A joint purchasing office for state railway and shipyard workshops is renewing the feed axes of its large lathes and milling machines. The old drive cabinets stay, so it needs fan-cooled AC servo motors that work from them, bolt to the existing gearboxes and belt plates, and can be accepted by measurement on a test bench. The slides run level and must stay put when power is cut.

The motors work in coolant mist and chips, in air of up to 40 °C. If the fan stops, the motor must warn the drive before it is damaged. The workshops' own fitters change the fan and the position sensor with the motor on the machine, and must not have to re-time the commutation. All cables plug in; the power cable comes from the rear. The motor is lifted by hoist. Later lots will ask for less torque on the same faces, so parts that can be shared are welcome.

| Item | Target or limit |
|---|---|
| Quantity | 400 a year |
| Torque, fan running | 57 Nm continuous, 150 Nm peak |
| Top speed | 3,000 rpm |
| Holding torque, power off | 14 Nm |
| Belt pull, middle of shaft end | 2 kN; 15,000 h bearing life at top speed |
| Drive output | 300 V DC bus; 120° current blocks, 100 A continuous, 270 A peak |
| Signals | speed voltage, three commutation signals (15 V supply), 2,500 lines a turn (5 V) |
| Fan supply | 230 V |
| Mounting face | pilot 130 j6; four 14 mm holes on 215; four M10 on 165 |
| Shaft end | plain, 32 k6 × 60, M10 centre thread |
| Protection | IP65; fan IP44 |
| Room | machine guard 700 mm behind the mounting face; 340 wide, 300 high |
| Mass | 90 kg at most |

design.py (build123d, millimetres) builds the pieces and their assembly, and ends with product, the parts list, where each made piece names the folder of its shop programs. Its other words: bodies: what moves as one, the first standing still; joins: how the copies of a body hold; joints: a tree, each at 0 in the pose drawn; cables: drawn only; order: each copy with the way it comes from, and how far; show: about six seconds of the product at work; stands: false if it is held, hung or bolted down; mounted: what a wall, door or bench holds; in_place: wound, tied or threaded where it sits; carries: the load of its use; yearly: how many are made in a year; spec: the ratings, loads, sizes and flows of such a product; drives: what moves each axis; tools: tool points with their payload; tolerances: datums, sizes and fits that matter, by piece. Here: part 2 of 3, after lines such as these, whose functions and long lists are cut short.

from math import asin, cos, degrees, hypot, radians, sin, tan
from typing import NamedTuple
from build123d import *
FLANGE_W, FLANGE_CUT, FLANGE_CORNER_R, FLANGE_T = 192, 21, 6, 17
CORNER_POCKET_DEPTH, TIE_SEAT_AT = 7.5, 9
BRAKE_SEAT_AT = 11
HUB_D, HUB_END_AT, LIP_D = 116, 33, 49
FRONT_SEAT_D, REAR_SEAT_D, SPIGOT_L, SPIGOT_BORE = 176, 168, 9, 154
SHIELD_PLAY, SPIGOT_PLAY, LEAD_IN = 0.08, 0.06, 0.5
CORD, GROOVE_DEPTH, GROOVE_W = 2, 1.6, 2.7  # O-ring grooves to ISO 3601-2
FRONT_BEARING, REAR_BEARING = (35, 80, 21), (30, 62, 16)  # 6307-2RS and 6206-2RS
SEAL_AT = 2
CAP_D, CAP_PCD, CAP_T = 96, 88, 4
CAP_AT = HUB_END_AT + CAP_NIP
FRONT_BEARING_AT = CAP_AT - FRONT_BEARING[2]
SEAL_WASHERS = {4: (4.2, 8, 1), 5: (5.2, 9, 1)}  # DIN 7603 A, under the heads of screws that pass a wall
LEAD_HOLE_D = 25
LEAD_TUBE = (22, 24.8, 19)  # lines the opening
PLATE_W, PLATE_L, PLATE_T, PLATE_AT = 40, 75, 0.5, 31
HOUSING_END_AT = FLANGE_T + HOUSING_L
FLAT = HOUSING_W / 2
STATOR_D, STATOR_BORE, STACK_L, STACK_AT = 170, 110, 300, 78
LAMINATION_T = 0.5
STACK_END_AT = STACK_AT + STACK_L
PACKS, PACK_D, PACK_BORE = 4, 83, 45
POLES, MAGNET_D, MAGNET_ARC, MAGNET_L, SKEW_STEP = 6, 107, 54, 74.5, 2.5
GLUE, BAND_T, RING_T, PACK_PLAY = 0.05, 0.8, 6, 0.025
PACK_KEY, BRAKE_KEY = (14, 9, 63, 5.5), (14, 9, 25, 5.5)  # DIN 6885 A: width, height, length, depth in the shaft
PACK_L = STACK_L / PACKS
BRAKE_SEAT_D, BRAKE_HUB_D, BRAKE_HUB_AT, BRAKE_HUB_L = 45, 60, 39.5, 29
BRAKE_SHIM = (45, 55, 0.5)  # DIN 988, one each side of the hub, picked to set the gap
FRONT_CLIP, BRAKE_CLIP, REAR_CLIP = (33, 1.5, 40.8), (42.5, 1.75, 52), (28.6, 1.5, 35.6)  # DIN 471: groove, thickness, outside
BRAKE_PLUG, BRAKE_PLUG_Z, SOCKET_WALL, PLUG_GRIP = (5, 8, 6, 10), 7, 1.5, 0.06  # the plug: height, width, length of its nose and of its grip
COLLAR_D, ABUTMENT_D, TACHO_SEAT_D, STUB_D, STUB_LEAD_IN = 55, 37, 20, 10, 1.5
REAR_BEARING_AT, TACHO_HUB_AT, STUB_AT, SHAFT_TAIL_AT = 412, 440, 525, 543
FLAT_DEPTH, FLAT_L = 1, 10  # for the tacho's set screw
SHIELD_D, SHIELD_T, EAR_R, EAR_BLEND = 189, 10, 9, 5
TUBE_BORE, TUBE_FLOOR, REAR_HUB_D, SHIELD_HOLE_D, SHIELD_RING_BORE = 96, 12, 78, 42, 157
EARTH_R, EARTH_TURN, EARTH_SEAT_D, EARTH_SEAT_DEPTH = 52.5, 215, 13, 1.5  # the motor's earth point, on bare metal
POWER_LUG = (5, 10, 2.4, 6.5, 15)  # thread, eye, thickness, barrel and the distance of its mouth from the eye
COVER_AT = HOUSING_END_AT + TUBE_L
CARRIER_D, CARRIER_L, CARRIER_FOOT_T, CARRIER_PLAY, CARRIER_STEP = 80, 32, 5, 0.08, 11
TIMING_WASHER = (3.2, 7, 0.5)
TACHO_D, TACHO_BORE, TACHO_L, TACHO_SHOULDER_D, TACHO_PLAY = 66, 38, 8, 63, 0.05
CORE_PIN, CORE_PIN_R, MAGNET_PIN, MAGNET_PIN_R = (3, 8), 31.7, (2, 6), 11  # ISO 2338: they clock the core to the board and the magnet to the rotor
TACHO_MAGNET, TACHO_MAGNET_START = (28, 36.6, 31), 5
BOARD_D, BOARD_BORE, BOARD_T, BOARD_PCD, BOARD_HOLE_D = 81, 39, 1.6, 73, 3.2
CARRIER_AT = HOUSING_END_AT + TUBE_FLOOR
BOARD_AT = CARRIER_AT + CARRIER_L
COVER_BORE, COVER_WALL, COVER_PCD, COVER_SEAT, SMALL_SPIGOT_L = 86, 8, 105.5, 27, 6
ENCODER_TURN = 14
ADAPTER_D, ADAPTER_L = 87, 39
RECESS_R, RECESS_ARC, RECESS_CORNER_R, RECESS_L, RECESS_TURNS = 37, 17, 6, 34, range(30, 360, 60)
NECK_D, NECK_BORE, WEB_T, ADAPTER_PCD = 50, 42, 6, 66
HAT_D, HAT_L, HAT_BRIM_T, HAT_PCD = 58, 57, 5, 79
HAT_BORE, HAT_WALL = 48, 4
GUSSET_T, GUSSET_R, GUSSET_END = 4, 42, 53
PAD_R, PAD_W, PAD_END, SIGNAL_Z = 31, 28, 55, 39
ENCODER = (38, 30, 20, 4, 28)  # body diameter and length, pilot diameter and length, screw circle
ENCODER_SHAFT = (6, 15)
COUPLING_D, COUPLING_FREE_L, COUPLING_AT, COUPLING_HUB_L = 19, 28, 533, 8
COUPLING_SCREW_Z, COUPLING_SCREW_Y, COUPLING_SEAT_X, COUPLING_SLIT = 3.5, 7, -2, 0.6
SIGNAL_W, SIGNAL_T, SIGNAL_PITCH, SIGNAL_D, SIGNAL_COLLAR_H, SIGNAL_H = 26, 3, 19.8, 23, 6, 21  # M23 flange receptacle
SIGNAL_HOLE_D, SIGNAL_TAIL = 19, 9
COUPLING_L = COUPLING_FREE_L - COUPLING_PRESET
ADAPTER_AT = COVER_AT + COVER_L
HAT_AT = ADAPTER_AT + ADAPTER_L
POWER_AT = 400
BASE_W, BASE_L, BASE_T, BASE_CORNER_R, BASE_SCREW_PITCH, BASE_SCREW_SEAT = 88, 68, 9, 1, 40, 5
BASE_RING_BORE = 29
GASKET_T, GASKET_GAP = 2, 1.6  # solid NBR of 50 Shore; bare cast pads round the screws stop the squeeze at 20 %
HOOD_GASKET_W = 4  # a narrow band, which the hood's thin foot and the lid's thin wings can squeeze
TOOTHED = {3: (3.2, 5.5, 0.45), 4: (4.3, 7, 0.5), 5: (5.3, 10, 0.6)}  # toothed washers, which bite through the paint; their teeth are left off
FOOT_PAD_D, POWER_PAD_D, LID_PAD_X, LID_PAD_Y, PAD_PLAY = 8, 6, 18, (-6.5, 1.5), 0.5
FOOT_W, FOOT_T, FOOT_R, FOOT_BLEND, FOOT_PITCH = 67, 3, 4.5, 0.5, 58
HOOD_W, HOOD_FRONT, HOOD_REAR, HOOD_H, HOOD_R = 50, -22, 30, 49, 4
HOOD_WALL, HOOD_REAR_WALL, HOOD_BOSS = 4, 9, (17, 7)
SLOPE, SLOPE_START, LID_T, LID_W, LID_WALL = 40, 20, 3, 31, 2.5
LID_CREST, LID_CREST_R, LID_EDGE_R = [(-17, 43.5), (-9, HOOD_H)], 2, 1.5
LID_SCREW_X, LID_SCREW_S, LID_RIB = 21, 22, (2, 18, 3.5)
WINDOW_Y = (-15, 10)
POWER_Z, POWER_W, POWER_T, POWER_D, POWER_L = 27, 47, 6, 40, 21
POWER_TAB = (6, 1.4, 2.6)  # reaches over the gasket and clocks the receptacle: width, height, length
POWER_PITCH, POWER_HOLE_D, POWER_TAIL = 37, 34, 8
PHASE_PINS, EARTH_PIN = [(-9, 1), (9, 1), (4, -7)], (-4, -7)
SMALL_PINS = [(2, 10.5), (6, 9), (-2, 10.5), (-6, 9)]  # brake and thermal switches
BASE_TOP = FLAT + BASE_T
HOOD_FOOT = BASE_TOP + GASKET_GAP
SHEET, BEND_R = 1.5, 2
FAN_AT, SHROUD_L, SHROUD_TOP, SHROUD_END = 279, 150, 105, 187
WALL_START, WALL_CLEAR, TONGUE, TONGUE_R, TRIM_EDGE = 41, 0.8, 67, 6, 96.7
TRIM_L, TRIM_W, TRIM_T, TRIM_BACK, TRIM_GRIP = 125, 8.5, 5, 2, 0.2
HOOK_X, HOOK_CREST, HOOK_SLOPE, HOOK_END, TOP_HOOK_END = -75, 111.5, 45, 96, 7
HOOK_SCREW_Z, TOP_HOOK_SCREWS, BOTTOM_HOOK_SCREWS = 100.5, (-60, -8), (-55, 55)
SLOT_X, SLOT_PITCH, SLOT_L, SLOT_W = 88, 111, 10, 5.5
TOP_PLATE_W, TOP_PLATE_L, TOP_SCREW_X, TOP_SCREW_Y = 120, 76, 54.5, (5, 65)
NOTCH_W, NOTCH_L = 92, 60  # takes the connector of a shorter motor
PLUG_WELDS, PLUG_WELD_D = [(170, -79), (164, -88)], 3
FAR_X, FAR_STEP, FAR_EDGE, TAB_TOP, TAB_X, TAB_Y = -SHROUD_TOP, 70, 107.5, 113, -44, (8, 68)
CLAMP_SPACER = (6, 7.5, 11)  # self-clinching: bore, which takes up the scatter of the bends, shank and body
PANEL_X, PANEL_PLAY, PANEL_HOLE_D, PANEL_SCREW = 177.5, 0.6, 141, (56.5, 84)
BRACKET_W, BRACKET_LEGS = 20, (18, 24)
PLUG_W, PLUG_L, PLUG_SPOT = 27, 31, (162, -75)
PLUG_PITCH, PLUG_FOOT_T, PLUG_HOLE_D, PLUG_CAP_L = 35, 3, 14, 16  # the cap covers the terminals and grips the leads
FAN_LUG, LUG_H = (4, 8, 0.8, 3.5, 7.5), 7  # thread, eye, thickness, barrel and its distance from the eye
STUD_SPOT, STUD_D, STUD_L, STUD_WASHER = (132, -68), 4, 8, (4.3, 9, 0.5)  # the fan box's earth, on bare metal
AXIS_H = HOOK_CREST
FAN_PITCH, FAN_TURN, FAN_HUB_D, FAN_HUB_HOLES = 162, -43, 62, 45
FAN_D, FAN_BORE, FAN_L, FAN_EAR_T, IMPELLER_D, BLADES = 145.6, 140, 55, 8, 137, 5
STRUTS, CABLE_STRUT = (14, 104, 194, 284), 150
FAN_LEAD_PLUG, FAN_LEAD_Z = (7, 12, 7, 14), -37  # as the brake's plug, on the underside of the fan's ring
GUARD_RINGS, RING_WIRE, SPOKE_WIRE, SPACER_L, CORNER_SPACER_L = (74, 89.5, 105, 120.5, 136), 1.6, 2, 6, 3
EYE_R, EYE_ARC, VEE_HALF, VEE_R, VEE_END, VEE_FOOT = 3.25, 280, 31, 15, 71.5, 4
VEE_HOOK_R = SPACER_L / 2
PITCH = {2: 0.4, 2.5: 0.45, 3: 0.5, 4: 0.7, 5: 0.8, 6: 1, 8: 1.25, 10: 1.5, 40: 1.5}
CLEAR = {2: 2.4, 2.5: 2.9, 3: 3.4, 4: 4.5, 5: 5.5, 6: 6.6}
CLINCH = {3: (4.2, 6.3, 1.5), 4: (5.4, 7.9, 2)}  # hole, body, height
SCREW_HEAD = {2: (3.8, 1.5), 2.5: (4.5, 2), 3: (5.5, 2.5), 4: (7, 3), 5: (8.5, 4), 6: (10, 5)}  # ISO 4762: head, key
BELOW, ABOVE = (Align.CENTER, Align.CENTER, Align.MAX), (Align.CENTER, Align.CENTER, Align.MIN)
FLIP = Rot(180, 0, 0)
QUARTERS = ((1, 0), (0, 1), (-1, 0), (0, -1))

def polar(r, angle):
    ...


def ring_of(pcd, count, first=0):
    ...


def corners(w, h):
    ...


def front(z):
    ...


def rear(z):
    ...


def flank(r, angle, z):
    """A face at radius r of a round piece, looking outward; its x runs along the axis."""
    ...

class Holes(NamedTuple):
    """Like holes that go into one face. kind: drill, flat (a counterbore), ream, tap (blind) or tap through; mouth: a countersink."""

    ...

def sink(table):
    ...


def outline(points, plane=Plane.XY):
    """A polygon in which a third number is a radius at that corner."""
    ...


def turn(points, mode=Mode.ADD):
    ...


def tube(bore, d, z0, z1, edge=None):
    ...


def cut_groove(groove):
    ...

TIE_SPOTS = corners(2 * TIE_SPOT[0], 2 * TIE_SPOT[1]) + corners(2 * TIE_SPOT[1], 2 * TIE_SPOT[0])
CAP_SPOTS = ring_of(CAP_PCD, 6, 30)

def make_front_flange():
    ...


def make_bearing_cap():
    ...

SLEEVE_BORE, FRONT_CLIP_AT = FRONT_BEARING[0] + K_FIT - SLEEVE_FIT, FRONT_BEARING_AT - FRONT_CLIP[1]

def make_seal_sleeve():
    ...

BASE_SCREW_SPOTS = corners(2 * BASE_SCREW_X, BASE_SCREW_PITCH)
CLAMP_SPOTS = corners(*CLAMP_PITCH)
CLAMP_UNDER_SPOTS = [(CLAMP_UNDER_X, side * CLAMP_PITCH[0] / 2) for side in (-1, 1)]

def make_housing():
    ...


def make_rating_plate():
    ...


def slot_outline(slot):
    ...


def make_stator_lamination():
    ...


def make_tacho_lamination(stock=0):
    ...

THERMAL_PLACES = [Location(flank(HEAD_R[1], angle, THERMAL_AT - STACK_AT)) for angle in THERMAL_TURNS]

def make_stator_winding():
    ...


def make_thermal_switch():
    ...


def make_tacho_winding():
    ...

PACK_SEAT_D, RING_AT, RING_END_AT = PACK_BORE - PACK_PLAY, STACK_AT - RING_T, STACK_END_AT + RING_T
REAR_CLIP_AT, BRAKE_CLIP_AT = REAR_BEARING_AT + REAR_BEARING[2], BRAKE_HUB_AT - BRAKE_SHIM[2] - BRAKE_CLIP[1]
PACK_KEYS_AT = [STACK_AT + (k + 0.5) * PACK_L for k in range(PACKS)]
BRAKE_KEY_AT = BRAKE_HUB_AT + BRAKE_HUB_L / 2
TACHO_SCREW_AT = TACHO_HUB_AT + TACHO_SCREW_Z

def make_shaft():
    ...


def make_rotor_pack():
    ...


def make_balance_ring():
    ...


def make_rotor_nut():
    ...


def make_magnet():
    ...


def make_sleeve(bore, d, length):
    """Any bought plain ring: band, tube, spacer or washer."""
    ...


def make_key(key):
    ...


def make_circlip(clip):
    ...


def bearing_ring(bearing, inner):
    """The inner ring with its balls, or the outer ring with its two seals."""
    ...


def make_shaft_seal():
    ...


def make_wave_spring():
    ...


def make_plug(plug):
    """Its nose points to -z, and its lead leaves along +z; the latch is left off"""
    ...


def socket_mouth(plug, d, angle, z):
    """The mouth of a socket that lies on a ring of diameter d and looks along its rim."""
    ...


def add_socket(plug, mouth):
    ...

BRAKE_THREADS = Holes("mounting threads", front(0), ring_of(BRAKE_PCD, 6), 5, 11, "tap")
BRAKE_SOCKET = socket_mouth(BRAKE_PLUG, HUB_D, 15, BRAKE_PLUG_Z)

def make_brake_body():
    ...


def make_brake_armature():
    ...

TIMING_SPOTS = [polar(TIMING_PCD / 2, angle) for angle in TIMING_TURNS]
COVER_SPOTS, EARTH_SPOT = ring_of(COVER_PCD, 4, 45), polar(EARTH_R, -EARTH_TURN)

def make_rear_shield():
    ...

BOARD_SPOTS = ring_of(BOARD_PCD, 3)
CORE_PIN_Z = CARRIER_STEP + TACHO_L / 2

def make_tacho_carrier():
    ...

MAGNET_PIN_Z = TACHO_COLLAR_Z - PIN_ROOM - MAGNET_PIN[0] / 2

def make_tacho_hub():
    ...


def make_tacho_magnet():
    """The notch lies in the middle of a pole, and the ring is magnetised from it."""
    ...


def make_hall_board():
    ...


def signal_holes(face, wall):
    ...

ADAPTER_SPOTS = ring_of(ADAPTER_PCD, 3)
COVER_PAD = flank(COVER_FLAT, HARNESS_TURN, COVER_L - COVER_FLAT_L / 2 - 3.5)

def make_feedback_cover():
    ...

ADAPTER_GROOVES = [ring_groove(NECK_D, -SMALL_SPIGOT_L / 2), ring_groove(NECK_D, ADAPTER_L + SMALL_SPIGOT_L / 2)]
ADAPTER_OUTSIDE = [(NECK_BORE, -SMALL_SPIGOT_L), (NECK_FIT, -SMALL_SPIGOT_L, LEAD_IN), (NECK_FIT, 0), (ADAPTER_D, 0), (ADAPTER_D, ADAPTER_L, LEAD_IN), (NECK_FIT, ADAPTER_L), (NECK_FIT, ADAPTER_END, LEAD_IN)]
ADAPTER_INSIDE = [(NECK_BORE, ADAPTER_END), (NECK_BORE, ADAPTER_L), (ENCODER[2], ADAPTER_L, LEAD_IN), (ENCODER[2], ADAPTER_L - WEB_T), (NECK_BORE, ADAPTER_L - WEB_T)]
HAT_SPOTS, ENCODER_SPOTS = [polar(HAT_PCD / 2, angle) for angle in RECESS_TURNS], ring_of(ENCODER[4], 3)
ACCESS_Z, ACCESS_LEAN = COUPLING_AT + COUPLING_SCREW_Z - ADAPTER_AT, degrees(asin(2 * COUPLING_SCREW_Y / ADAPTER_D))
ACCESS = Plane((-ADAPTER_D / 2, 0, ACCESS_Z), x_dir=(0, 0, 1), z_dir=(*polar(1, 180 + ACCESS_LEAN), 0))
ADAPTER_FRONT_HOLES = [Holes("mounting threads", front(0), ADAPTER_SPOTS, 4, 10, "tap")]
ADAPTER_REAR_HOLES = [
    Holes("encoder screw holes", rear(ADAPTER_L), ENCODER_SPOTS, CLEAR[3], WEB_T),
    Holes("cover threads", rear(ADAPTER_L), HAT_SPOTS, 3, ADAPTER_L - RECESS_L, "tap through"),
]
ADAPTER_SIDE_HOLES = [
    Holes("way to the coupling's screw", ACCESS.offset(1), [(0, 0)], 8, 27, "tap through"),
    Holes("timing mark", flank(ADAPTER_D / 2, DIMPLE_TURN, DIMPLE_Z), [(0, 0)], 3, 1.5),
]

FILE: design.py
def make_encoder_adapter():
    r = RECESS_R + RECESS_CORNER_R
    with BuildPart() as part:
        turn(ADAPTER_OUTSIDE + ADAPTER_INSIDE)
        for groove in ADAPTER_GROOVES:
            cut_groove(groove)
        with BuildSketch() as recess:
            with BuildLine():
                Polyline(polar(r, -RECESS_ARC / 2), polar(r + 10, -RECESS_ARC / 2), polar(r + 10, RECESS_ARC / 2), polar(r, RECESS_ARC / 2))
                ThreePointArc(polar(r, RECESS_ARC / 2), (r, 0), polar(r, -RECESS_ARC / 2))
            make_face()
            offset(amount=RECESS_CORNER_R)
        with BuildSketch():
            with PolarLocations(0, len(RECESS_TURNS), RECESS_TURNS[0]):
                add(recess.sketch)
        extrude(part.pending_faces[1:], RECESS_L, dir=(0, 0, 1), mode=Mode.SUBTRACT)
        sink(ADAPTER_FRONT_HOLES + ADAPTER_REAR_HOLES + ADAPTER_SIDE_HOLES)
    return part.part


HAT_PAD = flank(PAD_R, 0, SIGNAL_Z)
HAT_SEAT = [(ADAPTER_D, 0), (NECK_D, 0, 0.8), (NECK_D, SMALL_SPIGOT_L + 1), (HAT_BORE, SMALL_SPIGOT_L + 1)]
HAT_HOLES = [Holes("brim holes", rear(HAT_BRIM_T), HAT_SPOTS, CLEAR[3], HAT_BRIM_T), *signal_holes(HAT_PAD, 10)]


def encoder_cover_casting(stock=0):
    with BuildPart() as part:
        revolve(outline([(0, -stock), (ADAPTER_D / 2, -stock), (ADAPTER_D / 2, HAT_BRIM_T, 1), (HAT_D / 2, HAT_BRIM_T, 1.5), (HAT_D / 2, HAT_L, 2), (0, HAT_L)], Plane.XZ), Axis.Z)
        for angle in range(60, 360, 60):
            extrude(outline([(HAT_BORE / 2, 1), (GUSSET_R, 1), (GUSSET_R, HAT_BRIM_T), (HAT_D / 2 - 0.5, GUSSET_END), (HAT_BORE / 2, GUSSET_END)], Plane.XZ.rotated((0, 0, angle))), GUSSET_T / 2, both=True)
        extrude(outline([(15, -PAD_W / 2), (PAD_R, -PAD_W / 2, 1), (PAD_R, PAD_W / 2, 1), (15, PAD_W / 2)], rear(1)), PAD_END - 1, dir=(0, 0, 1))
        revolve(outline([(0, -stock), (HAT_BORE / 2, -stock), (HAT_BORE / 2, HAT_L - HAT_WALL, 2), (0, HAT_L - HAT_WALL)], Plane.XZ), Axis.Z, mode=Mode.SUBTRACT)
    return part.part


def make_encoder_cover():
    casting = encoder_cover_casting()
    with BuildPart() as part:
        add(casting)
        turn([(0, -1), (ADAPTER_D, -1), *HAT_SEAT, (0, SMALL_SPIGOT_L + 1)], Mode.SUBTRACT)
        sink(HAT_HOLES)
    return part.part


ENCODER_THREADS = Holes("mounting threads", front(0), ENCODER_SPOTS, 3, 6, "tap")


def make_encoder_body():
    d, length, pilot, pilot_l, _ = ENCODER
    bore = ENCODER_SHAFT[0] + 0.04
    with BuildPart() as part:
        turn([(bore, -pilot_l), (pilot - 0.04, -pilot_l, LEAD_IN), (pilot - 0.04, 0), (d, 0, LEAD_IN), (d, length, 1), (0, length), (0, 14.1), (d - 6, 14.1), (d - 6, 11.9), (bore, 11.9)])
        sink([ENCODER_THREADS])
    return part.part


def make_encoder_shaft():
    d, length = ENCODER_SHAFT
    with BuildPart() as part:
        turn([(0, -length), (d, -length, LEAD_IN), (d, 12), (ENCODER[0] - 8, 12), (ENCODER[0] - 8, 14), (0, 14)])
    return part.part


COUPLING_SCREWS = [Plane((COUPLING_SEAT_X, COUPLING_SCREW_Y, z), x_dir=(0, 0, 1), z_dir=(-1, 0, 0)) for z in (COUPLING_SCREW_Z, COUPLING_L - COUPLING_SCREW_Z)]
COUPLING_THREADS = [Holes("clamp thread", seat.offset(COUPLING_SEAT_X - COUPLING_SLIT / 2), [(0, 0)], 2, 7, "tap through") for seat in COUPLING_SCREWS]


def make_coupling():
    hub, small = COUPLING_HUB_L, ENCODER_SHAFT[0] + 0.02
    with BuildPart() as part:
        turn([(STUB_D, 0, LEAD_IN), (COUPLING_D, 0, 0.3), (COUPLING_D, COUPLING_L, 0.3), (small, COUPLING_L, 0.3), (small, COUPLING_L - hub), (12, COUPLING_L - hub), (12, hub), (STUB_D, hub)])
        for z in range(hub + 1, COUPLING_FREE_L - hub - 1, 2):  # the bellows
            cut_groove((14, z + 0.5, z + 1.5, COUPLING_D))
        for seat, way in zip(COUPLING_SCREWS, (1, -1)):  # each hub is slit along and half across
            with Locations((0, COUPLING_D / 2, seat.origin.Z)):
                Box(COUPLING_SLIT, COUPLING_D, 2 * COUPLING_SCREW_Z, mode=Mode.SUBTRACT)
                with Locations((0, 0, way * (COUPLING_SCREW_Z - COUPLING_SLIT / 2))):
                    Box(COUPLING_D, COUPLING_D, COUPLING_SLIT, mode=Mode.SUBTRACT)
            sink([Holes("screw seat", seat.offset(hub), [(0, 0)], 4, hub, "flat"), Holes("screw hole", seat, [(0, 0)], CLEAR[2], -COUPLING_SEAT_X)])
        sink(COUPLING_THREADS)
    return part.part


def make_signal_flange():
    with BuildPart() as part:
        with BuildSketch():
            RectangleRounded(SIGNAL_W, SIGNAL_W, 3)
        extrude(amount=SIGNAL_T)
        Cylinder(SIGNAL_D / 2, SIGNAL_COLLAR_H, align=ABOVE)
        Cylinder(SIGNAL_HOLE_D / 2 - 0.1, 5, align=BELOW)
        Cylinder(8, 4 * SIGNAL_COLLAR_H, mode=Mode.SUBTRACT)
        sink([Holes("screw holes", rear(SIGNAL_T), corners(SIGNAL_PITCH, SIGNAL_PITCH), CLEAR[2.5], SIGNAL_T)])
    return part.part


def make_signal_shell():
    with BuildPart() as part:
        turn([(16, SIGNAL_COLLAR_H), (SIGNAL_D, SIGNAL_COLLAR_H), (SIGNAL_D, SIGNAL_COLLAR_H + 2), (SIGNAL_D - 2, SIGNAL_COLLAR_H + 2), (SIGNAL_D - 2, SIGNAL_COLLAR_H + 4),
              (SIGNAL_D - 0.6, SIGNAL_COLLAR_H + 4, 0.4), (SIGNAL_D - 0.6, SIGNAL_H, LEAD_IN), (19.5, SIGNAL_H), (19.5, 13), (16, 13)])
        with Locations((9.5, 0, 13)):  # the plug's key
            Box(1.5, 1.5, 7, align=ABOVE)
    return part.part


def make_signal_insert():
    with BuildPart() as part:
        turn([(0, -5), (16, -5), (16, 14), (0, 14)])
        with Locations(*[(x, y, -SIGNAL_TAIL) for x, y in ring_of(12, 9) + ring_of(4.6, 3)]):
            Cylinder(0.6, SIGNAL_TAIL + SIGNAL_H - 1, align=ABOVE)
    return part.part


# ======================================================================== power connector
FOOT_SPOTS = corners(FOOT_PITCH, FOOT_PITCH)
BASE_GROOVE = (BASE_RING_BORE - 0.2, BASE_RING_BORE - 0.2 + 2 * GROOVE_W)
BASE_HOLES = [
    Holes("lead opening", rear(BASE_T), [(0, 0)], LEAD_HOLE_D, BASE_T, "flat"),
    Holes("screw holes", rear(BASE_T), BASE_SCREW_SPOTS, CLEAR[4], BASE_T),
    Holes("screw seats", rear(BASE_T), BASE_SCREW_SPOTS, 7.5, BASE_T - BASE_SCREW_SEAT, "flat"),
    Holes("hood threads", rear(BASE_T), FOOT_SPOTS, 4, BASE_T, "tap through"),
]


def make_connector_base():
    with BuildPart() as part:
        with BuildSketch():
            RectangleRounded(BASE_W, BASE_L, BASE_CORNER_R)
        extrude(amount=BASE_T)
        turn(tube(*BASE_GROOVE, 0, GROOVE_DEPTH), Mode.SUBTRACT)
        sink(BASE_HOLES)
    return part.part


def slope(below):
    """The lid's sloping face, or a plane under it; y runs up the slope from the front edge."""
    return Plane((0, HOOD_FRONT, SLOPE_START), x_dir=(1, 0, 0), z_dir=(0, -sin(radians(SLOPE)), cos(radians(SLOPE)))).offset(-below)


LID_SEAT, HOOD_SEAT = slope(LID_T), slope(LID_T + GASKET_GAP)
LID_SPOTS = [(-LID_SCREW_X, LID_SCREW_S), (LID_SCREW_X, LID_SCREW_S)]
POWER_FACE = Plane((0, HOOD_REAR, POWER_Z), x_dir=(-1, 0, 0), z_dir=(0, 1, 0))
POWER_SPOTS = corners(POWER_PITCH, POWER_PITCH)
HOOD_HOLES = [
    Holes("foot holes", rear(FOOT_T), FOOT_SPOTS, CLEAR[4], FOOT_T + GASKET_GAP),
    Holes("lid threads", LID_SEAT, LID_SPOTS, 3, 8, "tap"),
    Holes("receptacle threads", POWER_FACE.offset(GASKET_GAP), POWER_SPOTS, 3, 7, "tap"),
]
LID_HOLES = [Holes("screw holes", slope(0), LID_SPOTS, CLEAR[3], LID_T)]


def hood_block():
    """The outside that the hood and its lid share."""
    w = HOOD_W / 2
    with BuildPart() as part:
        extrude(outline([(-w, HOOD_FRONT, HOOD_R), (w, HOOD_FRONT, HOOD_R), (w, HOOD_REAR), (-w, HOOD_REAR)]), HOOD_H, dir=(0, 0, 1))
        extrude(outline([(-w - 1, -1), (w + 1, -1), (w + 1, HOOD_H - HOOD_R - 1), (w, HOOD_H - HOOD_R - 1), (w, HOOD_H, HOOD_R), (-w, HOOD_H, HOOD_R), (-w, HOOD_H - HOOD_R - 1), (-w - 1, HOOD_H - HOOD_R - 1)], Plane.XZ), FOOT_W, both=True, mode=Mode.INTERSECT)
    return part.part


def hood_room():
    """The room for the leads: open underneath and toward the lid."""
    w, (boss, half) = HOOD_W / 2 - HOOD_WALL, HOOD_BOSS
    side = [(w, HOOD_FRONT + HOOD_WALL), (w, -half), (boss, -half), (boss, half), (w, half), (w, HOOD_REAR - HOOD_REAR_WALL)]
    with BuildPart() as part:
        extrude(outline([(x, y, 1.5) for x, y in side] + [(-x, y, 1.5) for x, y in side[::-1]]), HOOD_H, dir=(0, 0, 1))
        split(bisect_by=slope(LID_T + GASKET_GAP + HOOD_WALL), keep=Keep.BOTTOM)
        extrude(window(), HOOD_H, dir=(0, 0, 1))
    return part.part


def window():
    w = LID_W / 2 - LID_WALL
    return outline([(-w, WINDOW_Y[0], 1.5), (w, WINDOW_Y[0], 1.5), (w, WINDOW_Y[1], 1.5), (-w, WINDOW_Y[1], 1.5)])


def hood_casting():
    block, room = hood_block(), hood_room()
    with BuildPart() as lid_pads:
        with Locations(*[(side * (LID_PAD_X + HOOD_W / 2) / 2, sum(LID_PAD_Y) / 2) for side in (1, -1)]):
            Box(HOOD_W / 2 - LID_PAD_X, LID_PAD_Y[1] - LID_PAD_Y[0], HOOD_H, align=ABOVE)
        split(bisect_by=LID_SEAT, keep=Keep.BOTTOM)
    with BuildPart() as part:
        add(block)
        split(bisect_by=HOOD_SEAT, keep=Keep.BOTTOM)
        with BuildSketch():
            RectangleRounded(FOOT_W, FOOT_W, FOOT_R)
        extrude(amount=FOOT_T)
        fillet(part.faces().filter_by(Plane.XY).sort_by(Axis.Z)[1].inner_wires()[0].edges(), FOOT_BLEND)
        add(lid_pads.part)
        with Locations(*FOOT_SPOTS):
            Cylinder(FOOT_PAD_D / 2, GASKET_GAP, align=BELOW)
        with Locations(POWER_FACE), Locations(*POWER_SPOTS):
            Cylinder(POWER_PAD_D / 2, GASKET_GAP, align=ABOVE)
        add(room, mode=Mode.SUBTRACT)
        with Locations(POWER_FACE):
            Cylinder(POWER_HOLE_D / 2, HOOD_REAR_WALL, align=BELOW, mode=Mode.SUBTRACT)
    return part.part


def make_connector_hood():
    casting = hood_casting()
    with BuildPart() as part:
        add(casting)
        sink(HOOD_HOLES)
    return part.part


def lid_room():
    (y0, z0), (y1, z1) = LID_CREST
    with BuildPart() as part:
        extrude(window(), HOOD_H, dir=(0, 0, 1))
        extrude(outline([(HOOD_FRONT, 0), (HOOD_FRONT + LID_WALL, SLOPE_START), (y0 + LID_WALL, z0 - 1.5), (y1 + 1, z1 - LID_WALL), (HOOD_REAR, z1 - LID_WALL), (HOOD_REAR, 0)], Plane.YZ), LID_W, both=True, mode=Mode.INTERSECT)
    return part.part


def lid_casting():
    block, room = hood_block(), lid_room()
    t, reach, h = LID_RIB
    with BuildPart() as crown:
        extrude(outline([(HOOD_FRONT, 0), (HOOD_FRONT, SLOPE_START), (*LID_CREST[0], LID_CREST_R), (*LID_CREST[1], LID_CREST_R), (HOOD_REAR, HOOD_H), (HOOD_REAR, 0)], Plane.YZ), LID_W / 2, both=True)
        fillet([e for side in crown.faces().filter_by(Plane.YZ) for e in side.edges() if e.center().Z > 1 and e.center().Y < HOOD_REAR - 1], LID_EDGE_R)
        ridge = Plane(slope(0).origin, x_dir=slope(0).y_dir, z_dir=(1, 0, 0))
        extrude(outline([(LID_SCREW_S - reach, -0.5), (LID_SCREW_S + reach, -0.5), (LID_SCREW_S, h)], ridge), LID_W / 2 + t, both=True)
    with BuildPart() as part:
        add(block)
        split(bisect_by=slope(0), keep=Keep.BOTTOM)
        add(crown.part)
        split(bisect_by=LID_SEAT, keep=Keep.TOP)
        add(room, mode=Mode.SUBTRACT)
    return part.part


def make_connector_lid():
    casting = lid_casting()
    with BuildPart() as part:
        add(casting)
        sink(LID_HOLES)
    return part.part


def cut_sheet(shape, holes, t):
    """A flat piece: its outline, less round holes given as (diameter, spots)."""
    with BuildPart() as part:
        with BuildSketch():
            add(shape)
            for d, spots in holes:
                with Locations(*spots):
                    Circle(d / 2, mode=Mode.SUBTRACT)
        extrude(amount=t)
    return part.part


def rounded(w, h, r, centre=(0, 0)):
    return outline([(centre[0] + x, centre[1] + y, r) for x, y in corners(w, h)])


def notched_square(w, notch):
    """A square less its corners, which begin that far from the middle."""
    return outline([(x * c - y * s, x * s + y * c, 1) for c, s in QUARTERS for x, y in ((w / 2, notch), (notch, notch), (notch, w / 2))])


def make_hood_gasket():
    notch = (FOOT_PITCH - FOOT_PAD_D) / 2 - PAD_PLAY
    return cut_sheet(notched_square(FOOT_W, notch) - notched_square(FOOT_W - 2 * HOOD_GASKET_W, notch - HOOD_GASKET_W), [], GASKET_T)


def make_lid_gasket():
    def along(y):
        return (y - HOOD_SEAT.origin.Y) / cos(radians(SLOPE))

    low, high = along(HOOD_FRONT + 1.5), (HOOD_H - 2 - HOOD_SEAT.origin.Z) / sin(radians(SLOPE))
    start, end = along(LID_PAD_Y[0]) - PAD_PLAY, along(LID_PAD_Y[1]) + GASKET_T * tan(radians(SLOPE)) + PAD_PLAY

    def edge(inset, r):
        w, notch, below, above = HOOD_W / 2 - 0.3 - inset, LID_PAD_X - PAD_PLAY - inset, start - inset, end + inset
        side = [(w, low + inset, r), (w, below, 1), (notch, below, 1), (notch, above, 1), (w, above, 1), (w, high - inset, r)]
        return outline(side + [(-x, y, r) for x, y, r in side[::-1]])

    return cut_sheet(edge(0, HOOD_R) - edge(HOOD_GASKET_W, 1), [], GASKET_T)


def make_power_gasket():
    return cut_sheet(notched_square(2 * (HOOD_H - POWER_Z), (POWER_PITCH - POWER_PAD_D) / 2 - PAD_PLAY), [(POWER_HOLE_D, [(0, 0)])], GASKET_T)


def make_power_flange():
    with BuildPart() as part:
        extrude(rounded(POWER_W, POWER_W, HOOD_R), POWER_T, dir=(0, 0, 1))
        Cylinder(POWER_HOLE_D / 2 - 0.15, 5, align=BELOW)
        with Locations((0, POWER_W / 2, 0)):
            Box(*POWER_TAB, align=(Align.CENTER, Align.MAX, Align.MAX))
        Cylinder(15, 4 * POWER_T, mode=Mode.SUBTRACT)
        sink([Holes("screw holes", rear(POWER_T), POWER_SPOTS, CLEAR[3], POWER_T)])
    return part.part


def make_power_shell():
    with BuildPart() as part:
        turn([(30, POWER_T), (POWER_D - 3, POWER_T), (POWER_D - 3, POWER_T + 4), (POWER_D, POWER_T + 4, 0.8), (POWER_D, POWER_T + POWER_L, 1), (35, POWER_T + POWER_L), (35, POWER_T + 3), (30, POWER_T + 3)])
        with Locations((0, 17, POWER_T + 3)):  # the plug's key
            Box(3, 2, POWER_L - 5, align=ABOVE)
    return part.part


def make_power_insert():
    with BuildPart() as part:
        turn([(0, -3), (30, -3), (30, POWER_T + 4), (0, POWER_T + 4)])
        for d, pins in ((4, [*PHASE_PINS, EARTH_PIN]), (2, SMALL_PINS)):
            with Locations(*[(-x, z, -POWER_TAIL) for x, z in pins]):
                Cylinder(d / 2, POWER_TAIL + POWER_T + POWER_L - 3, align=ABOVE)
    return part.part


LUG_BARREL_Z = POWER_LUG[3] / 2 + EARTH_SEAT_DEPTH + 0.3


def make_earth_lug():
    thread, eye, t, barrel, reach = POWER_LUG
    with BuildPart() as part:
        with BuildSketch():
            Circle(eye / 2)
            Rectangle(eye / 2 + 0.8, barrel - 2, align=(Align.MIN, Align.CENTER))
            Circle(thread / 2 + 0.15, mode=Mode.SUBTRACT)
        extrude(amount=t)
        with BuildSketch(Plane.YZ.offset(eye / 2 + 0.3)):
            with Locations((0, LUG_BARREL_Z)):
                Circle(barrel / 2)
        extrude(amount=reach - eye / 2 - 0.3)
    return part.part


def make_fan_box_lug():
    thread, eye, t, barrel, reach = FAN_LUG
    with BuildPart() as part:
        with BuildSketch():
            Circle(eye / 2)
            Rectangle(reach, barrel - 1, align=(Align.MIN, Align.CENTER))
            Circle(thread / 2 + 0.15, mode=Mode.SUBTRACT)
        extrude(amount=t)
        with Locations((reach, 0, 0)):
            Cylinder(barrel / 2, LUG_H, align=ABOVE)
    return part.part


# ======================================================================== shroud
HALF, OUTER_R, MIDDLE_R = SHROUD_L / 2, BEND_R + SHEET, BEND_R + SHEET / 2
SHROUD_INSIDE, FAR_WALL = SHROUD_TOP - SHEET, HOOK_X + SHEET
HOOK_APEX = HOOK_CREST - OUTER_R + MIDDLE_R * tan(radians(45 + HOOK_SLOPE / 2))
HOOK_KNEE = HOOK_X + SHEET / 2 + (HOOK_APEX - SHROUD_TOP + SHEET / 2) / tan(radians(HOOK_SLOPE))
TOP_EDGE = HOOK_KNEE + MIDDLE_R * tan(radians(HOOK_SLOPE / 2))
HOOK_LINE = [(TOP_EDGE + 5, SHROUD_TOP - SHEET / 2), (HOOK_KNEE, SHROUD_TOP - SHEET / 2), (HOOK_X + SHEET / 2, HOOK_APEX), (HOOK_X + SHEET / 2, HOOK_END)]
WALL_EDGE = [(WALL_START, FLAT + WALL_CLEAR), (TONGUE, FLAT + WALL_CLEAR), (TONGUE, TONGUE, TONGUE_R), (TRIM_EDGE, TONGUE)]
TOP_RELIEF = [(WALL_START - SHEET, -HALF), (WALL_START - SHEET, -HALF + OUTER_R + 1), (WALL_START, -HALF + OUTER_R + 1)]
TOP_NOTCH = [(NOTCH_W / 2, HALF), (NOTCH_W / 2, HALF - NOTCH_L, 3), (-NOTCH_W / 2, HALF - NOTCH_L, 3), (-NOTCH_W / 2, HALF)]
SLOT_SPOTS = [(SLOT_X, -SLOT_PITCH / 2), (SLOT_X, SLOT_PITCH / 2)]
TOP_SCREW_SPOTS = [(x, y) for x in (-TOP_SCREW_X, TOP_SCREW_X) for y in TOP_SCREW_Y]
PLUG_SCREW_Z = [PLUG_SPOT[1] - PLUG_PITCH / 2, PLUG_SPOT[1] + PLUG_PITCH / 2]


class ShroudHalf(NamedTuple):
    """What tells the halves apart. The lower one is drawn as the upper, and fitted upside down."""

    hook_end: float
    hook_screws: tuple
    notch: list
    top_holes: list
    wall_holes: list


UPPER = ShroudHalf(TOP_HOOK_END, TOP_HOOK_SCREWS, TOP_NOTCH, [(CLINCH[4][0], TOP_SCREW_SPOTS)], [(PLUG_WELD_D, PLUG_WELDS)])
LOWER = ShroudHalf(HALF, BOTTOM_HOOK_SCREWS, [], [(CLAMP_SPACER[1], CLAMP_UNDER_SPOTS)], [(PLUG_WELD_D, PLUG_WELDS), (PLUG_HOLE_D, [(PLUG_SPOT[0], -PLUG_SPOT[1])]), (CLINCH[3][0], [(PLUG_SPOT[0], -z) for z in PLUG_SCREW_Z]), (STUD_D, [(STUD_SPOT[0], -STUD_SPOT[1])])])


def strip(line, plane):
    """The section of bent sheet about its middle line."""
    with BuildSketch() as sketch:
        with BuildLine() as middle:
            FilletPolyline(*line, radius=MIDDLE_R)
        trace(middle.line, SHEET)
    return [plane * face for face in sketch.sketch.faces()]


def across(y):
    """An upright plane across the shaft, seen from the front."""
    return Plane.XZ.offset(-y)


def shroud_half(half):
    wall_top = SHROUD_TOP - OUTER_R
    with BuildPart() as part:
        # top
        extrude(outline([(TOP_EDGE, -HALF), *TOP_RELIEF, (WALL_START, -HALF + OUTER_R), (SHROUD_END, -HALF + OUTER_R), (SHROUD_END, HALF), *half.notch, (TOP_EDGE, HALF)], rear(SHROUD_INSIDE)), SHEET, dir=(0, 0, 1))
        extrude(strip(HOOK_LINE, across(-HALF)), HALF + half.hook_end, dir=(0, 1, 0))
        # end wall, cut to the housing's corner channels
        extrude(strip([(-HALF + 5, SHROUD_TOP - SHEET / 2), (-HALF + SHEET / 2, SHROUD_TOP - SHEET / 2), (-HALF + SHEET / 2, wall_top - 1)], Plane.YZ.offset(WALL_START)), SHROUD_END - WALL_START, dir=(1, 0, 0))
        lower_edge = [(x, -z, *r) for x, z, *r in WALL_EDGE[::-1]]
        extrude(outline([(WALL_START, wall_top), *WALL_EDGE, *lower_edge, (WALL_START, -SHROUD_INSIDE), (SHROUD_END, -SHROUD_INSIDE), (SHROUD_END, wall_top)], across(-HALF)), SHEET, dir=(0, 1, 0))
        with BuildSketch(rear(SHROUD_TOP)):
            with Locations(*SLOT_SPOTS):
                SlotOverall(SLOT_L, SLOT_W)
        extrude(amount=-SHEET, mode=Mode.SUBTRACT)
        sink([Holes("top holes", rear(SHROUD_TOP), spots, d, SHEET) for d, spots in half.top_holes])
        sink([Holes("wall holes", across(-HALF), spots, d, SHEET) for d, spots in half.wall_holes])
        sink([Holes("hook holes", Plane.YZ.offset(FAR_WALL), [(y, HOOK_SCREW_Z) for y in half.hook_screws], CLEAR[4], SHEET)])
    return part.part


def make_upper_shroud():
    return shroud_half(UPPER)


def make_lower_shroud():
    return shroud_half(LOWER)


TRIM_JAW = [(0, (SHEET - TRIM_GRIP) / 2), (TRIM_W - TRIM_BACK, (SHEET - TRIM_GRIP) / 2, 0.5), (TRIM_W - TRIM_BACK, TRIM_T / 2, 0.8), (-TRIM_BACK, TRIM_T / 2, 1)]
TRIM_SECTION = TRIM_JAW + [(x, -y, *r) for x, y, *r in TRIM_JAW[::-1]]


def make_edge_trim():
    """Grips the end wall's edge and is pressed against the housing's ribs."""
    with BuildPart() as part:
        extrude(outline(TRIM_SECTION), TRIM_L / 2, both=True)
    return part.part


FAR_LINE = [(FAR_WALL + SHEET / 2, FAR_EDGE), (FAR_WALL + SHEET / 2, FAR_STEP - SHEET / 2), (FAR_X + SHEET / 2, FAR_STEP - SHEET / 2)]
TAB_LINE = [(TAB_X, TAB_TOP - SHEET / 2), (FAR_WALL + SHEET / 2, TAB_TOP - SHEET / 2), FAR_LINE[0]]
HOOK_SPOTS = [(y, HOOK_SCREW_Z) for y in TOP_HOOK_SCREWS] + [(y, -HOOK_SCREW_Z) for y in BOTTOM_HOOK_SCREWS]


def make_far_cover():
    with BuildPart() as part:
        extrude(strip(FAR_LINE + [(x, -z) for x, z in FAR_LINE[::-1]], across(-HALF)), SHROUD_L, dir=(0, 1, 0))
        extrude(strip(TAB_LINE, across(TAB_Y[0])), TAB_Y[1] - TAB_Y[0], dir=(0, 1, 0))
        sink([Holes("hook nut holes", Plane.YZ.offset(FAR_WALL + SHEET), HOOK_SPOTS, CLINCH[4][0], SHEET), Holes("spacer holes", Plane.YZ.offset(FAR_X + SHEET), CLAMP_SPOTS, CLAMP_SPACER[1], SHEET)])
    return part.part


def make_top_plate():
    return cut_sheet(rounded(TOP_PLATE_W, TOP_PLATE_L, 1, (0, HALF - TOP_PLATE_L / 2)), [(CLEAR[4], TOP_SCREW_SPOTS)], SHEET)


FAN_SPOTS = ring_of(FAN_PITCH, 2, FAN_TURN)
PANEL_SPOTS = [PANEL_SCREW, (-PANEL_SCREW[0], -PANEL_SCREW[1])]


def make_fan_panel():
    return cut_sheet(rounded(2 * (HALF - SHEET - PANEL_PLAY), 2 * (SHROUD_INSIDE - PANEL_PLAY), 2), [(PANEL_HOLE_D, [(0, 0)]), (CLEAR[4], FAN_SPOTS), (CLEAR[5], PANEL_SPOTS)], SHEET)


BRACKET_NUT = HALF - SHEET - PANEL_SCREW[0]
BRACKET_LINE = [(-BRACKET_LEGS[0], SHEET / 2), (-SHEET / 2, SHEET / 2), (-SHEET / 2, BRACKET_LEGS[1])]


def make_panel_bracket():
    with BuildPart() as part:
        extrude(strip(BRACKET_LINE, Plane.XY), BRACKET_W / 2, both=True)
        sink([Holes("nut hole", Plane.YZ, [(BRACKET_NUT, 0)], CLINCH[4][0], SHEET)])
    return part.part

def make_fan_plug():
    with BuildPart() as part:
        extrude(rounded(PLUG_PITCH + 8, PLUG_W, 3), PLUG_FOOT_T, dir=(0, 0, 1))
        extrude(rounded(PLUG_W, PLUG_W, 3), PLUG_L, dir=(0, 0, 1))
        fillet(part.faces().sort_by(Axis.Z)[-1].edges(), 2)
        Cylinder(PLUG_HOLE_D / 2 - 0.2, PLUG_CAP_L, align=BELOW)
        sink([Holes("screw holes", rear(PLUG_FOOT_T), ring_of(PLUG_PITCH, 2), CLEAR[3], PLUG_FOOT_T), Holes("mouth", rear(PLUG_L), [(0, 0)], 19, 10, "flat")])
        with Locations((0, 0, PLUG_L - 10)), PolarLocations(5.5, 3):
            Box(0.8, 4.5, 8, align=ABOVE)
    return part.part


# ======================================================================== fan and guard
FAN_THREADS = Holes("mounting threads", rear(-SHEET), FAN_SPOTS, 4, FAN_EAR_T, "tap through")
FAN_SOCKET = socket_mouth(FAN_LEAD_PLUG, FAN_D, 270, FAN_LEAD_Z)


def make_fan_frame():
    with BuildPart() as part:
        turn(tube(FAN_BORE, FAN_D, -SHEET - FAN_L, -SHEET))
        with BuildSketch(rear(-SHEET)):
            SlotCenterToCenter(FAN_PITCH, 14, rotation=FAN_TURN)
            Circle(FAN_BORE / 2, mode=Mode.SUBTRACT)
        extrude(amount=-FAN_EAR_T)
        with BuildSketch():
            for angle, root, tip in [*[(a, 2, 5) for a in STRUTS], (CABLE_STRUT, 5, 10)]:
                add(outline(slot_outline([(25, root), (55, root), (FAN_BORE / 2 + 1, tip)])), rotation=angle)
            Circle(FAN_BORE / 2 + 0.2, mode=Mode.INTERSECT)
        extrude(amount=-5)
        # hub, wound stator and bearing tube
        turn([(0, 2.5), (FAN_HUB_D, 2.5, LEAD_IN), (FAN_HUB_D, -6), (52, -6), (52, -36), (8.04, -36), (8.04, -10.1), (14, -10.1), (14, -7.9), (0, -7.9)])
        add_socket(FAN_LEAD_PLUG, FAN_SOCKET)
        sink([FAN_THREADS, Holes("motor screws", rear(2.5), ring_of(FAN_HUB_HOLES, 2, 3), 6.5, 5, "flat")])
    return part.part


def make_fan_impeller():
    with BuildPart() as blade:
        for r, pitch, chord in ((FAN_HUB_D / 2 - 2, 48, 36), (50, 38, 48), (IMPELLER_D / 2, 30, 60)):
            with BuildSketch(Plane.YZ.offset(r).shift_origin((r, 0, -28))):
                Rectangle(chord, 1.5, rotation=pitch)
        loft()
        Cylinder(IMPELLER_D / 2, 4 * FAN_L, mode=Mode.INTERSECT)
    with BuildPart() as part:
        turn([(0, -8), (13, -8), (13, -10), (8, -10), (8, -38), (54, -38), (54, -8), (FAN_HUB_D + 4, -8), (FAN_HUB_D + 4, -46, 2), (0, -46)])
        with PolarLocations(0, BLADES):
            add(blade.part)
    return part.part


def wire(path, d):
    with BuildPart() as part:
        with BuildSketch(Plane(path @ 0, z_dir=path % 0)):
            Circle(d / 2)
        sweep(path=path)
    return part.part


def make_guard_ring(d):
    with BuildPart() as part:
        Torus(d / 2, RING_WIRE / 2)
    return part.part


BAR_HALF = (FAN_PITCH**2 / 4 - EYE_R**2) ** 0.5
BAR_LEAN = degrees(asin(2 * EYE_R / FAN_PITCH))


def make_guard_bar():
    with BuildLine() as path:
        eye = CenterArc((-BAR_HALF, -EYE_R), EYE_R, 90 + EYE_ARC, -EYE_ARC)
        bar = Line(eye @ 1, (BAR_HALF, 0))
        JernArc(bar @ 1, bar % 1, EYE_R, EYE_ARC)
    return wire(path.wire(), SPOKE_WIRE)


VEE_START = VEE_R / tan(radians(VEE_HALF))


def make_guard_vee():
    def leg(side, r, z=0):
        return (*polar(r, side * VEE_HALF), z)

    with BuildLine() as path:
        ThreePointArc(leg(-1, VEE_START), (VEE_R / sin(radians(VEE_HALF)) - VEE_R, 0, 0), leg(1, VEE_START))
        for side in (-1, 1):
            Line(leg(side, VEE_START), leg(side, VEE_END))
            ThreePointArc(leg(side, VEE_END), leg(side, VEE_END + VEE_HOOK_R, -VEE_HOOK_R), leg(side, VEE_END, -2 * VEE_HOOK_R))
            Line(leg(side, VEE_END, -2 * VEE_HOOK_R), leg(side, VEE_END - VEE_FOOT, -2 * VEE_HOOK_R))
    return wire(path.wire(), SPOKE_WIRE)


# ======================================================================== standard parts
def hex_socket(z, key, depth):
    with BuildSketch(rear(z)) as socket:
        RegularPolygon(key / 2, 6, major_radius=False)
    extrude(socket.sketch, depth, dir=(0, 0, -1), mode=Mode.SUBTRACT)


def make_screw(d, length):
    head, key = SCREW_HEAD[d]
    with BuildPart() as part:
        turn([(0, -length), (d, -length, 0.6 * PITCH[d]), (d, 0), (head, 0), (head, d, d / 10), (0, d)])
        hex_socket(d, key, 0.55 * d)
    return part.part


def make_set_screw(d, length):
    with BuildPart() as part:
        turn([(0, -length), (d, -length, 0.6 * PITCH[d]), (d, 0), (0, 0)])
        hex_socket(0, d / 2, min(0.5 * d, length / 2))
    return part.part


def make_clinch_nut(d):
    shank, body, h = CLINCH[d]
    with BuildPart() as part:
        turn([(d, -0.9), (shank, -0.9), (shank, 0), (body, 0), (body, h), (d, h)])
    return part.part


def make_clamp_spacer():
    """The screw clamps the sheet against its shoulder."""
    (bore, shank, body), length = CLAMP_SPACER, SHROUD_INSIDE - FLAT
    with BuildPart() as part:
        turn([(bore, 0.1 - SHEET), (shank, 0.1 - SHEET), (shank, 0), (body, 0), (body, length, 0.3), (bore, length)])
    return part.part


def make_nut(d, key, height):
    with BuildPart() as part:
        with BuildSketch():
            RegularPolygon(key / 2, 6, major_radius=False)
            Circle(d / 2, mode=Mode.SUBTRACT)
        extrude(amount=height)
    return part.part


def make_stud():
    with BuildPart() as part:
        turn([(0, 0), (STUD_D, 0), (STUD_D, STUD_L, LEAD_IN), (0, STUD_L)])
    return part.part


def make_pin(d, length):
    with BuildPart() as part:
        turn([(0, 0), (d, 0, d / 10), (d, length, d / 10), (0, length)])
    return part.part


def make_o_ring(bore):
    with BuildPart() as part:
        Torus((bore + CORD) / 2, CORD / 2)
    return part.part


# ======================================================================== places
def station(at, angle=0):
    """The frame of a round piece at that distance behind the flange face, turned from upright toward the fan."""
    return Location(Plane((0, at, AXIS_H), x_dir=(0, 0, 1), z_dir=(0, 1, 0))) * Rot(0, 0, angle)


def each(place, spots, way=Location()):
    return [place * Pos(*spot) * way for spot in spots]


BASE, HOOD, SHROUD = Pos(0, POWER_AT, AXIS_H + FLAT), Pos(0, POWER_AT, AXIS_H + HOOD_FOOT), Pos(0, FAN_AT, AXIS_H)
POWER = HOOD * Location(POWER_FACE.offset(GASKET_GAP))
ADAPTER, HAT = station(ADAPTER_AT, ENCODER_TURN), station(HAT_AT, ENCODER_TURN)
SIGNALS = [station(COVER_AT) * Location(COVER_PAD), HAT * Location(HAT_PAD)]
FAN = SHROUD * Location(Plane.YZ.offset(PANEL_X))
PLUG = SHROUD * Location(Plane((PLUG_SPOT[0], HALF, PLUG_SPOT[1]), x_dir=(0, 0, 1), z_dir=(0, 1, 0)))
BRACKETS = [SHROUD * way * Pos(PANEL_X - SHEET, SHEET - HALF, -PANEL_SCREW[1]) for way in (Location(), FLIP)]
LUG = station(HOUSING_END_AT + EARTH_SEAT_DEPTH, EARTH_TURN) * Pos(EARTH_R, 0, 0) * Rot(0, 0, 90) * FLIP
COUPLING = station(COUPLING_AT, ENCODER_TURN + ACCESS_LEAN)
BRAKE_LEAD, FAN_LEAD = station(HUB_END_AT) * Location(BRAKE_SOCKET), FAN * Location(FAN_SOCKET)
STUD = SHROUD * Location(Plane((STUD_SPOT[0], HALF, STUD_SPOT[1]), x_dir=(0, 0, -1), z_dir=(0, -1, 0)))
LAMINATIONS, TACHO_LAMINATIONS = round(STACK_L / LAMINATION_T), round(TACHO_L / LAMINATION_T)
MAGNET_TURNS = [(pack, 360 * pole / POLES + SKEW_STEP * (pack - (PACKS - 1) / 2)) for pack in range(PACKS) for pole in range(POLES)]
TACHO_AT = CARRIER_AT + CARRIER_STEP


def far_side(x):
    return SHROUD * Location(Plane.YZ.offset(x))


CLAMPS = each(far_side(FAR_X), CLAMP_SPOTS, FLIP) + each(SHROUD * Pos(0, 0, -SHROUD_TOP), CLAMP_UNDER_SPOTS, FLIP)
HOOD_SCREWS, LID_SCREWS, POWER_SCREWS = each(HOOD * Pos(0, 0, FOOT_T), FOOT_SPOTS), each(HOOD * Location(slope(0)), LID_SPOTS), each(POWER * Pos(0, 0, POWER_T), POWER_SPOTS)


def on_washer(place, d):
    return place * Pos(0, 0, TOOTHED[d][2])


if __name__ == "__main__":
    stator_lamination, tacho_lamination, magnet, rotor_pack, balance_ring = make_stator_lamination(), make_tacho_lamination(), make_magnet(), make_rotor_pack(), make_balance_ring()
    tie_screw, clinch_m4, washer_m4 = make_screw(6, 25), make_clinch_nut(4), make_sleeve(4.3, 9, 0.8)
    m4x8, m4x12, m3x10 = make_screw(4, 8), make_screw(4, 12), make_screw(3, 10)
    assembly = Compound(children=[
        station(FLANGE_T) * make_housing(),  # Housing-1
        station(0) * make_front_flange(),  # Front flange-1
        station(HOUSING_END_AT) * make_rear_shield(),  # Rear shield-1
        *[place * tie_screw for place in each(station(TIE_SEAT_AT), TIE_SPOTS, FLIP) + each(station(HOUSING_END_AT + SHIELD_T), TIE_SPOTS)],  # Tie screw
        station(FLANGE_T + SPIGOT_L / 2) * make_o_ring(FRONT_SEAT_D - 2 * CORD),  # Flange O-ring-1
        station(HOUSING_END_AT - SPIGOT_L / 2) * make_o_ring(REAR_SEAT_D - 2 * CORD),  # Shield O-ring-1
        Pos(0, PLATE_AT + PLATE_L / 2, AXIS_H + FLAT) * make_rating_plate(),  # Rating plate-1
        *[station(STACK_AT + k * LAMINATION_T) * stator_lamination for k in range(LAMINATIONS)],  # Stator lamination
        Pos(0, POWER_AT, AXIS_H + BASE_TOP - LEAD_TUBE[2]) * make_sleeve(*LEAD_TUBE),  # Lead tube-1
        station(STACK_AT) * make_stator_winding(),  # Stator winding-1
        *[station(STACK_AT) * place * make_thermal_switch() for place in THERMAL_PLACES],  # Thermal switch
        station(0) * make_shaft(),  # Shaft-1
        *[station(STACK_AT + k * PACK_L) * rotor_pack for k in range(PACKS)],  # Rotor pack
        *[station(0) * Location(flank(PACK_BORE / 2 - PACK_KEY[3], 0, at)) * make_key(PACK_KEY) for at in PACK_KEYS_AT],  # Rotor key
        *[station(at) * balance_ring for at in (RING_AT, STACK_END_AT)],  # Balance ring
        station(RING_END_AT) * make_rotor_nut(),  # Rotor nut-1
        *[station(PACK_KEYS_AT[pack] - MAGNET_L / 2, angle) * magnet for pack, angle in MAGNET_TURNS],  # Magnet
        station(RING_AT + 1) * make_sleeve(MAGNET_D, MAGNET_D + 2 * BAND_T, STACK_L + 2 * RING_T - 2),  # Rotor band-1
        station(FRONT_BEARING_AT) * bearing_ring(FRONT_BEARING, True),  # Front bearing inner ring-1
        station(FRONT_BEARING_AT) * bearing_ring(FRONT_BEARING, False),  # Front bearing outer ring-1
        station(CAP_AT) * make_bearing_cap(),  # Bearing cap-1
        *[place * m4x12 for place in each(station(CAP_AT + CAP_T), CAP_SPOTS)],  # Cap screw
        station(FRONT_CLIP_AT) * make_circlip(FRONT_CLIP),  # Front circlip-1
        station(0) * make_seal_sleeve(),  # Seal sleeve-1
        station(SEAL_AT) * make_shaft_seal(),  # Shaft seal-1
        station(HUB_END_AT) * make_brake_body(),  # Brake body-1
        BRAKE_LEAD * make_plug(BRAKE_PLUG),  # Brake plug-1
        *[place * make_sleeve(*SEAL_WASHERS[5]) for place in each(station(BRAKE_SEAT_AT), BRAKE_THREADS.spots, FLIP)],  # Brake screw seal
        *[place * make_screw(5, 30) for place in each(station(BRAKE_SEAT_AT - SEAL_WASHERS[5][2]), BRAKE_THREADS.spots, FLIP)],  # Brake screw
        *[station(at) * make_sleeve(*BRAKE_SHIM) for at in (BRAKE_HUB_AT - BRAKE_SHIM[2], BRAKE_HUB_AT + BRAKE_HUB_L)],  # Brake shim
        station(BRAKE_HUB_AT) * make_brake_armature(),  # Brake armature-1
        station(0) * Location(flank(BRAKE_SEAT_D / 2 - BRAKE_KEY[3], 0, BRAKE_KEY_AT)) * make_key(BRAKE_KEY),  # Brake key-1
        station(BRAKE_CLIP_AT, 180) * make_circlip(BRAKE_CLIP),  # Brake circlip-1
        station(REAR_BEARING_AT) * bearing_ring(REAR_BEARING, True),  # Rear bearing inner ring-1
        station(REAR_BEARING_AT) * bearing_ring(REAR_BEARING, False),  # Rear bearing outer ring-1
        station(REAR_CLIP_AT) * make_circlip(REAR_CLIP),  # Rear circlip-1
        station(REAR_CLIP_AT) * make_wave_spring(),  # Wave spring-1
        station(TACHO_HUB_AT) * make_tacho_hub(),  # Tacho hub-1
        station(TACHO_HUB_AT + TACHO_MAGNET_START) * make_tacho_magnet(),  # Tacho magnet-1
        station(TACHO_HUB_AT) * Location(flank(MAGNET_PIN_R, 180, MAGNET_PIN_Z)) * make_pin(*MAGNET_PIN),  # Tacho magnet pin-1
        station(0) * Location(flank(TACHO_SEAT_D / 2 - FLAT_DEPTH + 8, 0, TACHO_SCREW_AT)) * make_set_screw(4, 8),  # Tacho set screw-1
        station(CARRIER_AT) * make_tacho_carrier(),  # Tacho carrier-1
        station(CARRIER_AT) * Location(flank(CORE_PIN_R, 0, CORE_PIN_Z)) * make_pin(*CORE_PIN),  # Tacho core pin-1
        *[station(TACHO_AT + k * LAMINATION_T) * tacho_lamination for k in range(TACHO_LAMINATIONS)],  # Tacho lamination
        station(TACHO_AT) * make_tacho_winding(),  # Tacho winding-1
        *[place * make_sleeve(*TIMING_WASHER) for place in each(station(CARRIER_AT + CARRIER_FOOT_T), TIMING_SPOTS)],  # Timing washer
        *[place * make_screw(3, 12) for place in each(station(CARRIER_AT + CARRIER_FOOT_T + TIMING_WASHER[2]), TIMING_SPOTS)],  # Timing screw
        station(BOARD_AT) * make_hall_board(),  # Hall board-1
        *[place * make_screw(3, 8) for place in each(station(BOARD_AT + BOARD_T), BOARD_SPOTS)],  # Board screw
        station(COVER_AT) * make_feedback_cover(),  # Feedback cover-1
        station(COVER_AT - SMALL_SPIGOT_L / 2) * make_o_ring(TUBE_BORE - 2 * CORD),  # Cover O-ring-1
        *[place * make_screw(4, 35) for place in each(station(COVER_AT + COVER_SEAT), COVER_SPOTS)],  # Cover screw
        ADAPTER * make_encoder_adapter(),  # Encoder adapter-1
        *[station(at) * make_o_ring(NECK_D - 2 * CORD) for at in (ADAPTER_AT - SMALL_SPIGOT_L / 2, HAT_AT + SMALL_SPIGOT_L / 2)],  # Adapter O-ring
        *[place * make_sleeve(*SEAL_WASHERS[4]) for place in each(ADAPTER * Pos(0, 0, -COVER_WALL), ADAPTER_SPOTS, FLIP)],  # Adapter screw seal
        *[place * make_screw(4, 16) for place in each(ADAPTER * Pos(0, 0, -COVER_WALL - SEAL_WASHERS[4][2]), ADAPTER_SPOTS, FLIP)],  # Adapter screw
        ADAPTER * Location(ACCESS.offset(-1)) * make_set_screw(8, 8),  # Access plug-1
        HAT * make_encoder_body(),  # Encoder body-1
        HAT * make_encoder_shaft(),  # Encoder shaft-1
        *[place * m3x10 for place in each(HAT * Pos(0, 0, -WEB_T), ENCODER_SPOTS, FLIP)],  # Encoder screw
        COUPLING * make_coupling(),  # Coupling-1
        COUPLING * Location(COUPLING_SCREWS[0]) * make_screw(2, 6),  # Coupling motor screw-1
        COUPLING * Location(COUPLING_SCREWS[1]) * make_screw(2, 6),  # Coupling encoder screw-1
        HAT * make_encoder_cover(),  # Encoder cover-1
        *[place * m3x10 for place in each(HAT * Pos(0, 0, HAT_BRIM_T), HAT_SPOTS)],  # Encoder cover screw
        *[place * make_signal_flange() for place in SIGNALS],  # Signal flange
        *[place * make_signal_shell() for place in SIGNALS],  # Signal shell
        *[place * make_signal_insert() for place in SIGNALS],  # Signal insert
        *[place * make_screw(2.5, 8) for pad in SIGNALS for place in each(pad * Pos(0, 0, SIGNAL_T), corners(SIGNAL_PITCH, SIGNAL_PITCH))],  # Signal screw
        BASE * make_connector_base(),  # Connector base-1
        BASE * Pos(0, 0, GROOVE_DEPTH / 2) * make_o_ring(BASE_RING_BORE),  # Base O-ring-1
        *[place * make_screw(4, 20) for place in each(BASE * Pos(0, 0, BASE_SCREW_SEAT), BASE_SCREW_SPOTS)],  # Base screw
        LUG * make_earth_lug(),  # Earth lug-1
        LUG * Pos(0, 0, POWER_LUG[2]) * make_sleeve(*TOOTHED[5]),  # Earth lock washer-1
        on_washer(LUG * Pos(0, 0, POWER_LUG[2]), 5) * make_screw(5, 12),  # Earth screw-1
        BASE * Pos(0, 0, BASE_T) * make_hood_gasket(),  # Hood gasket-1
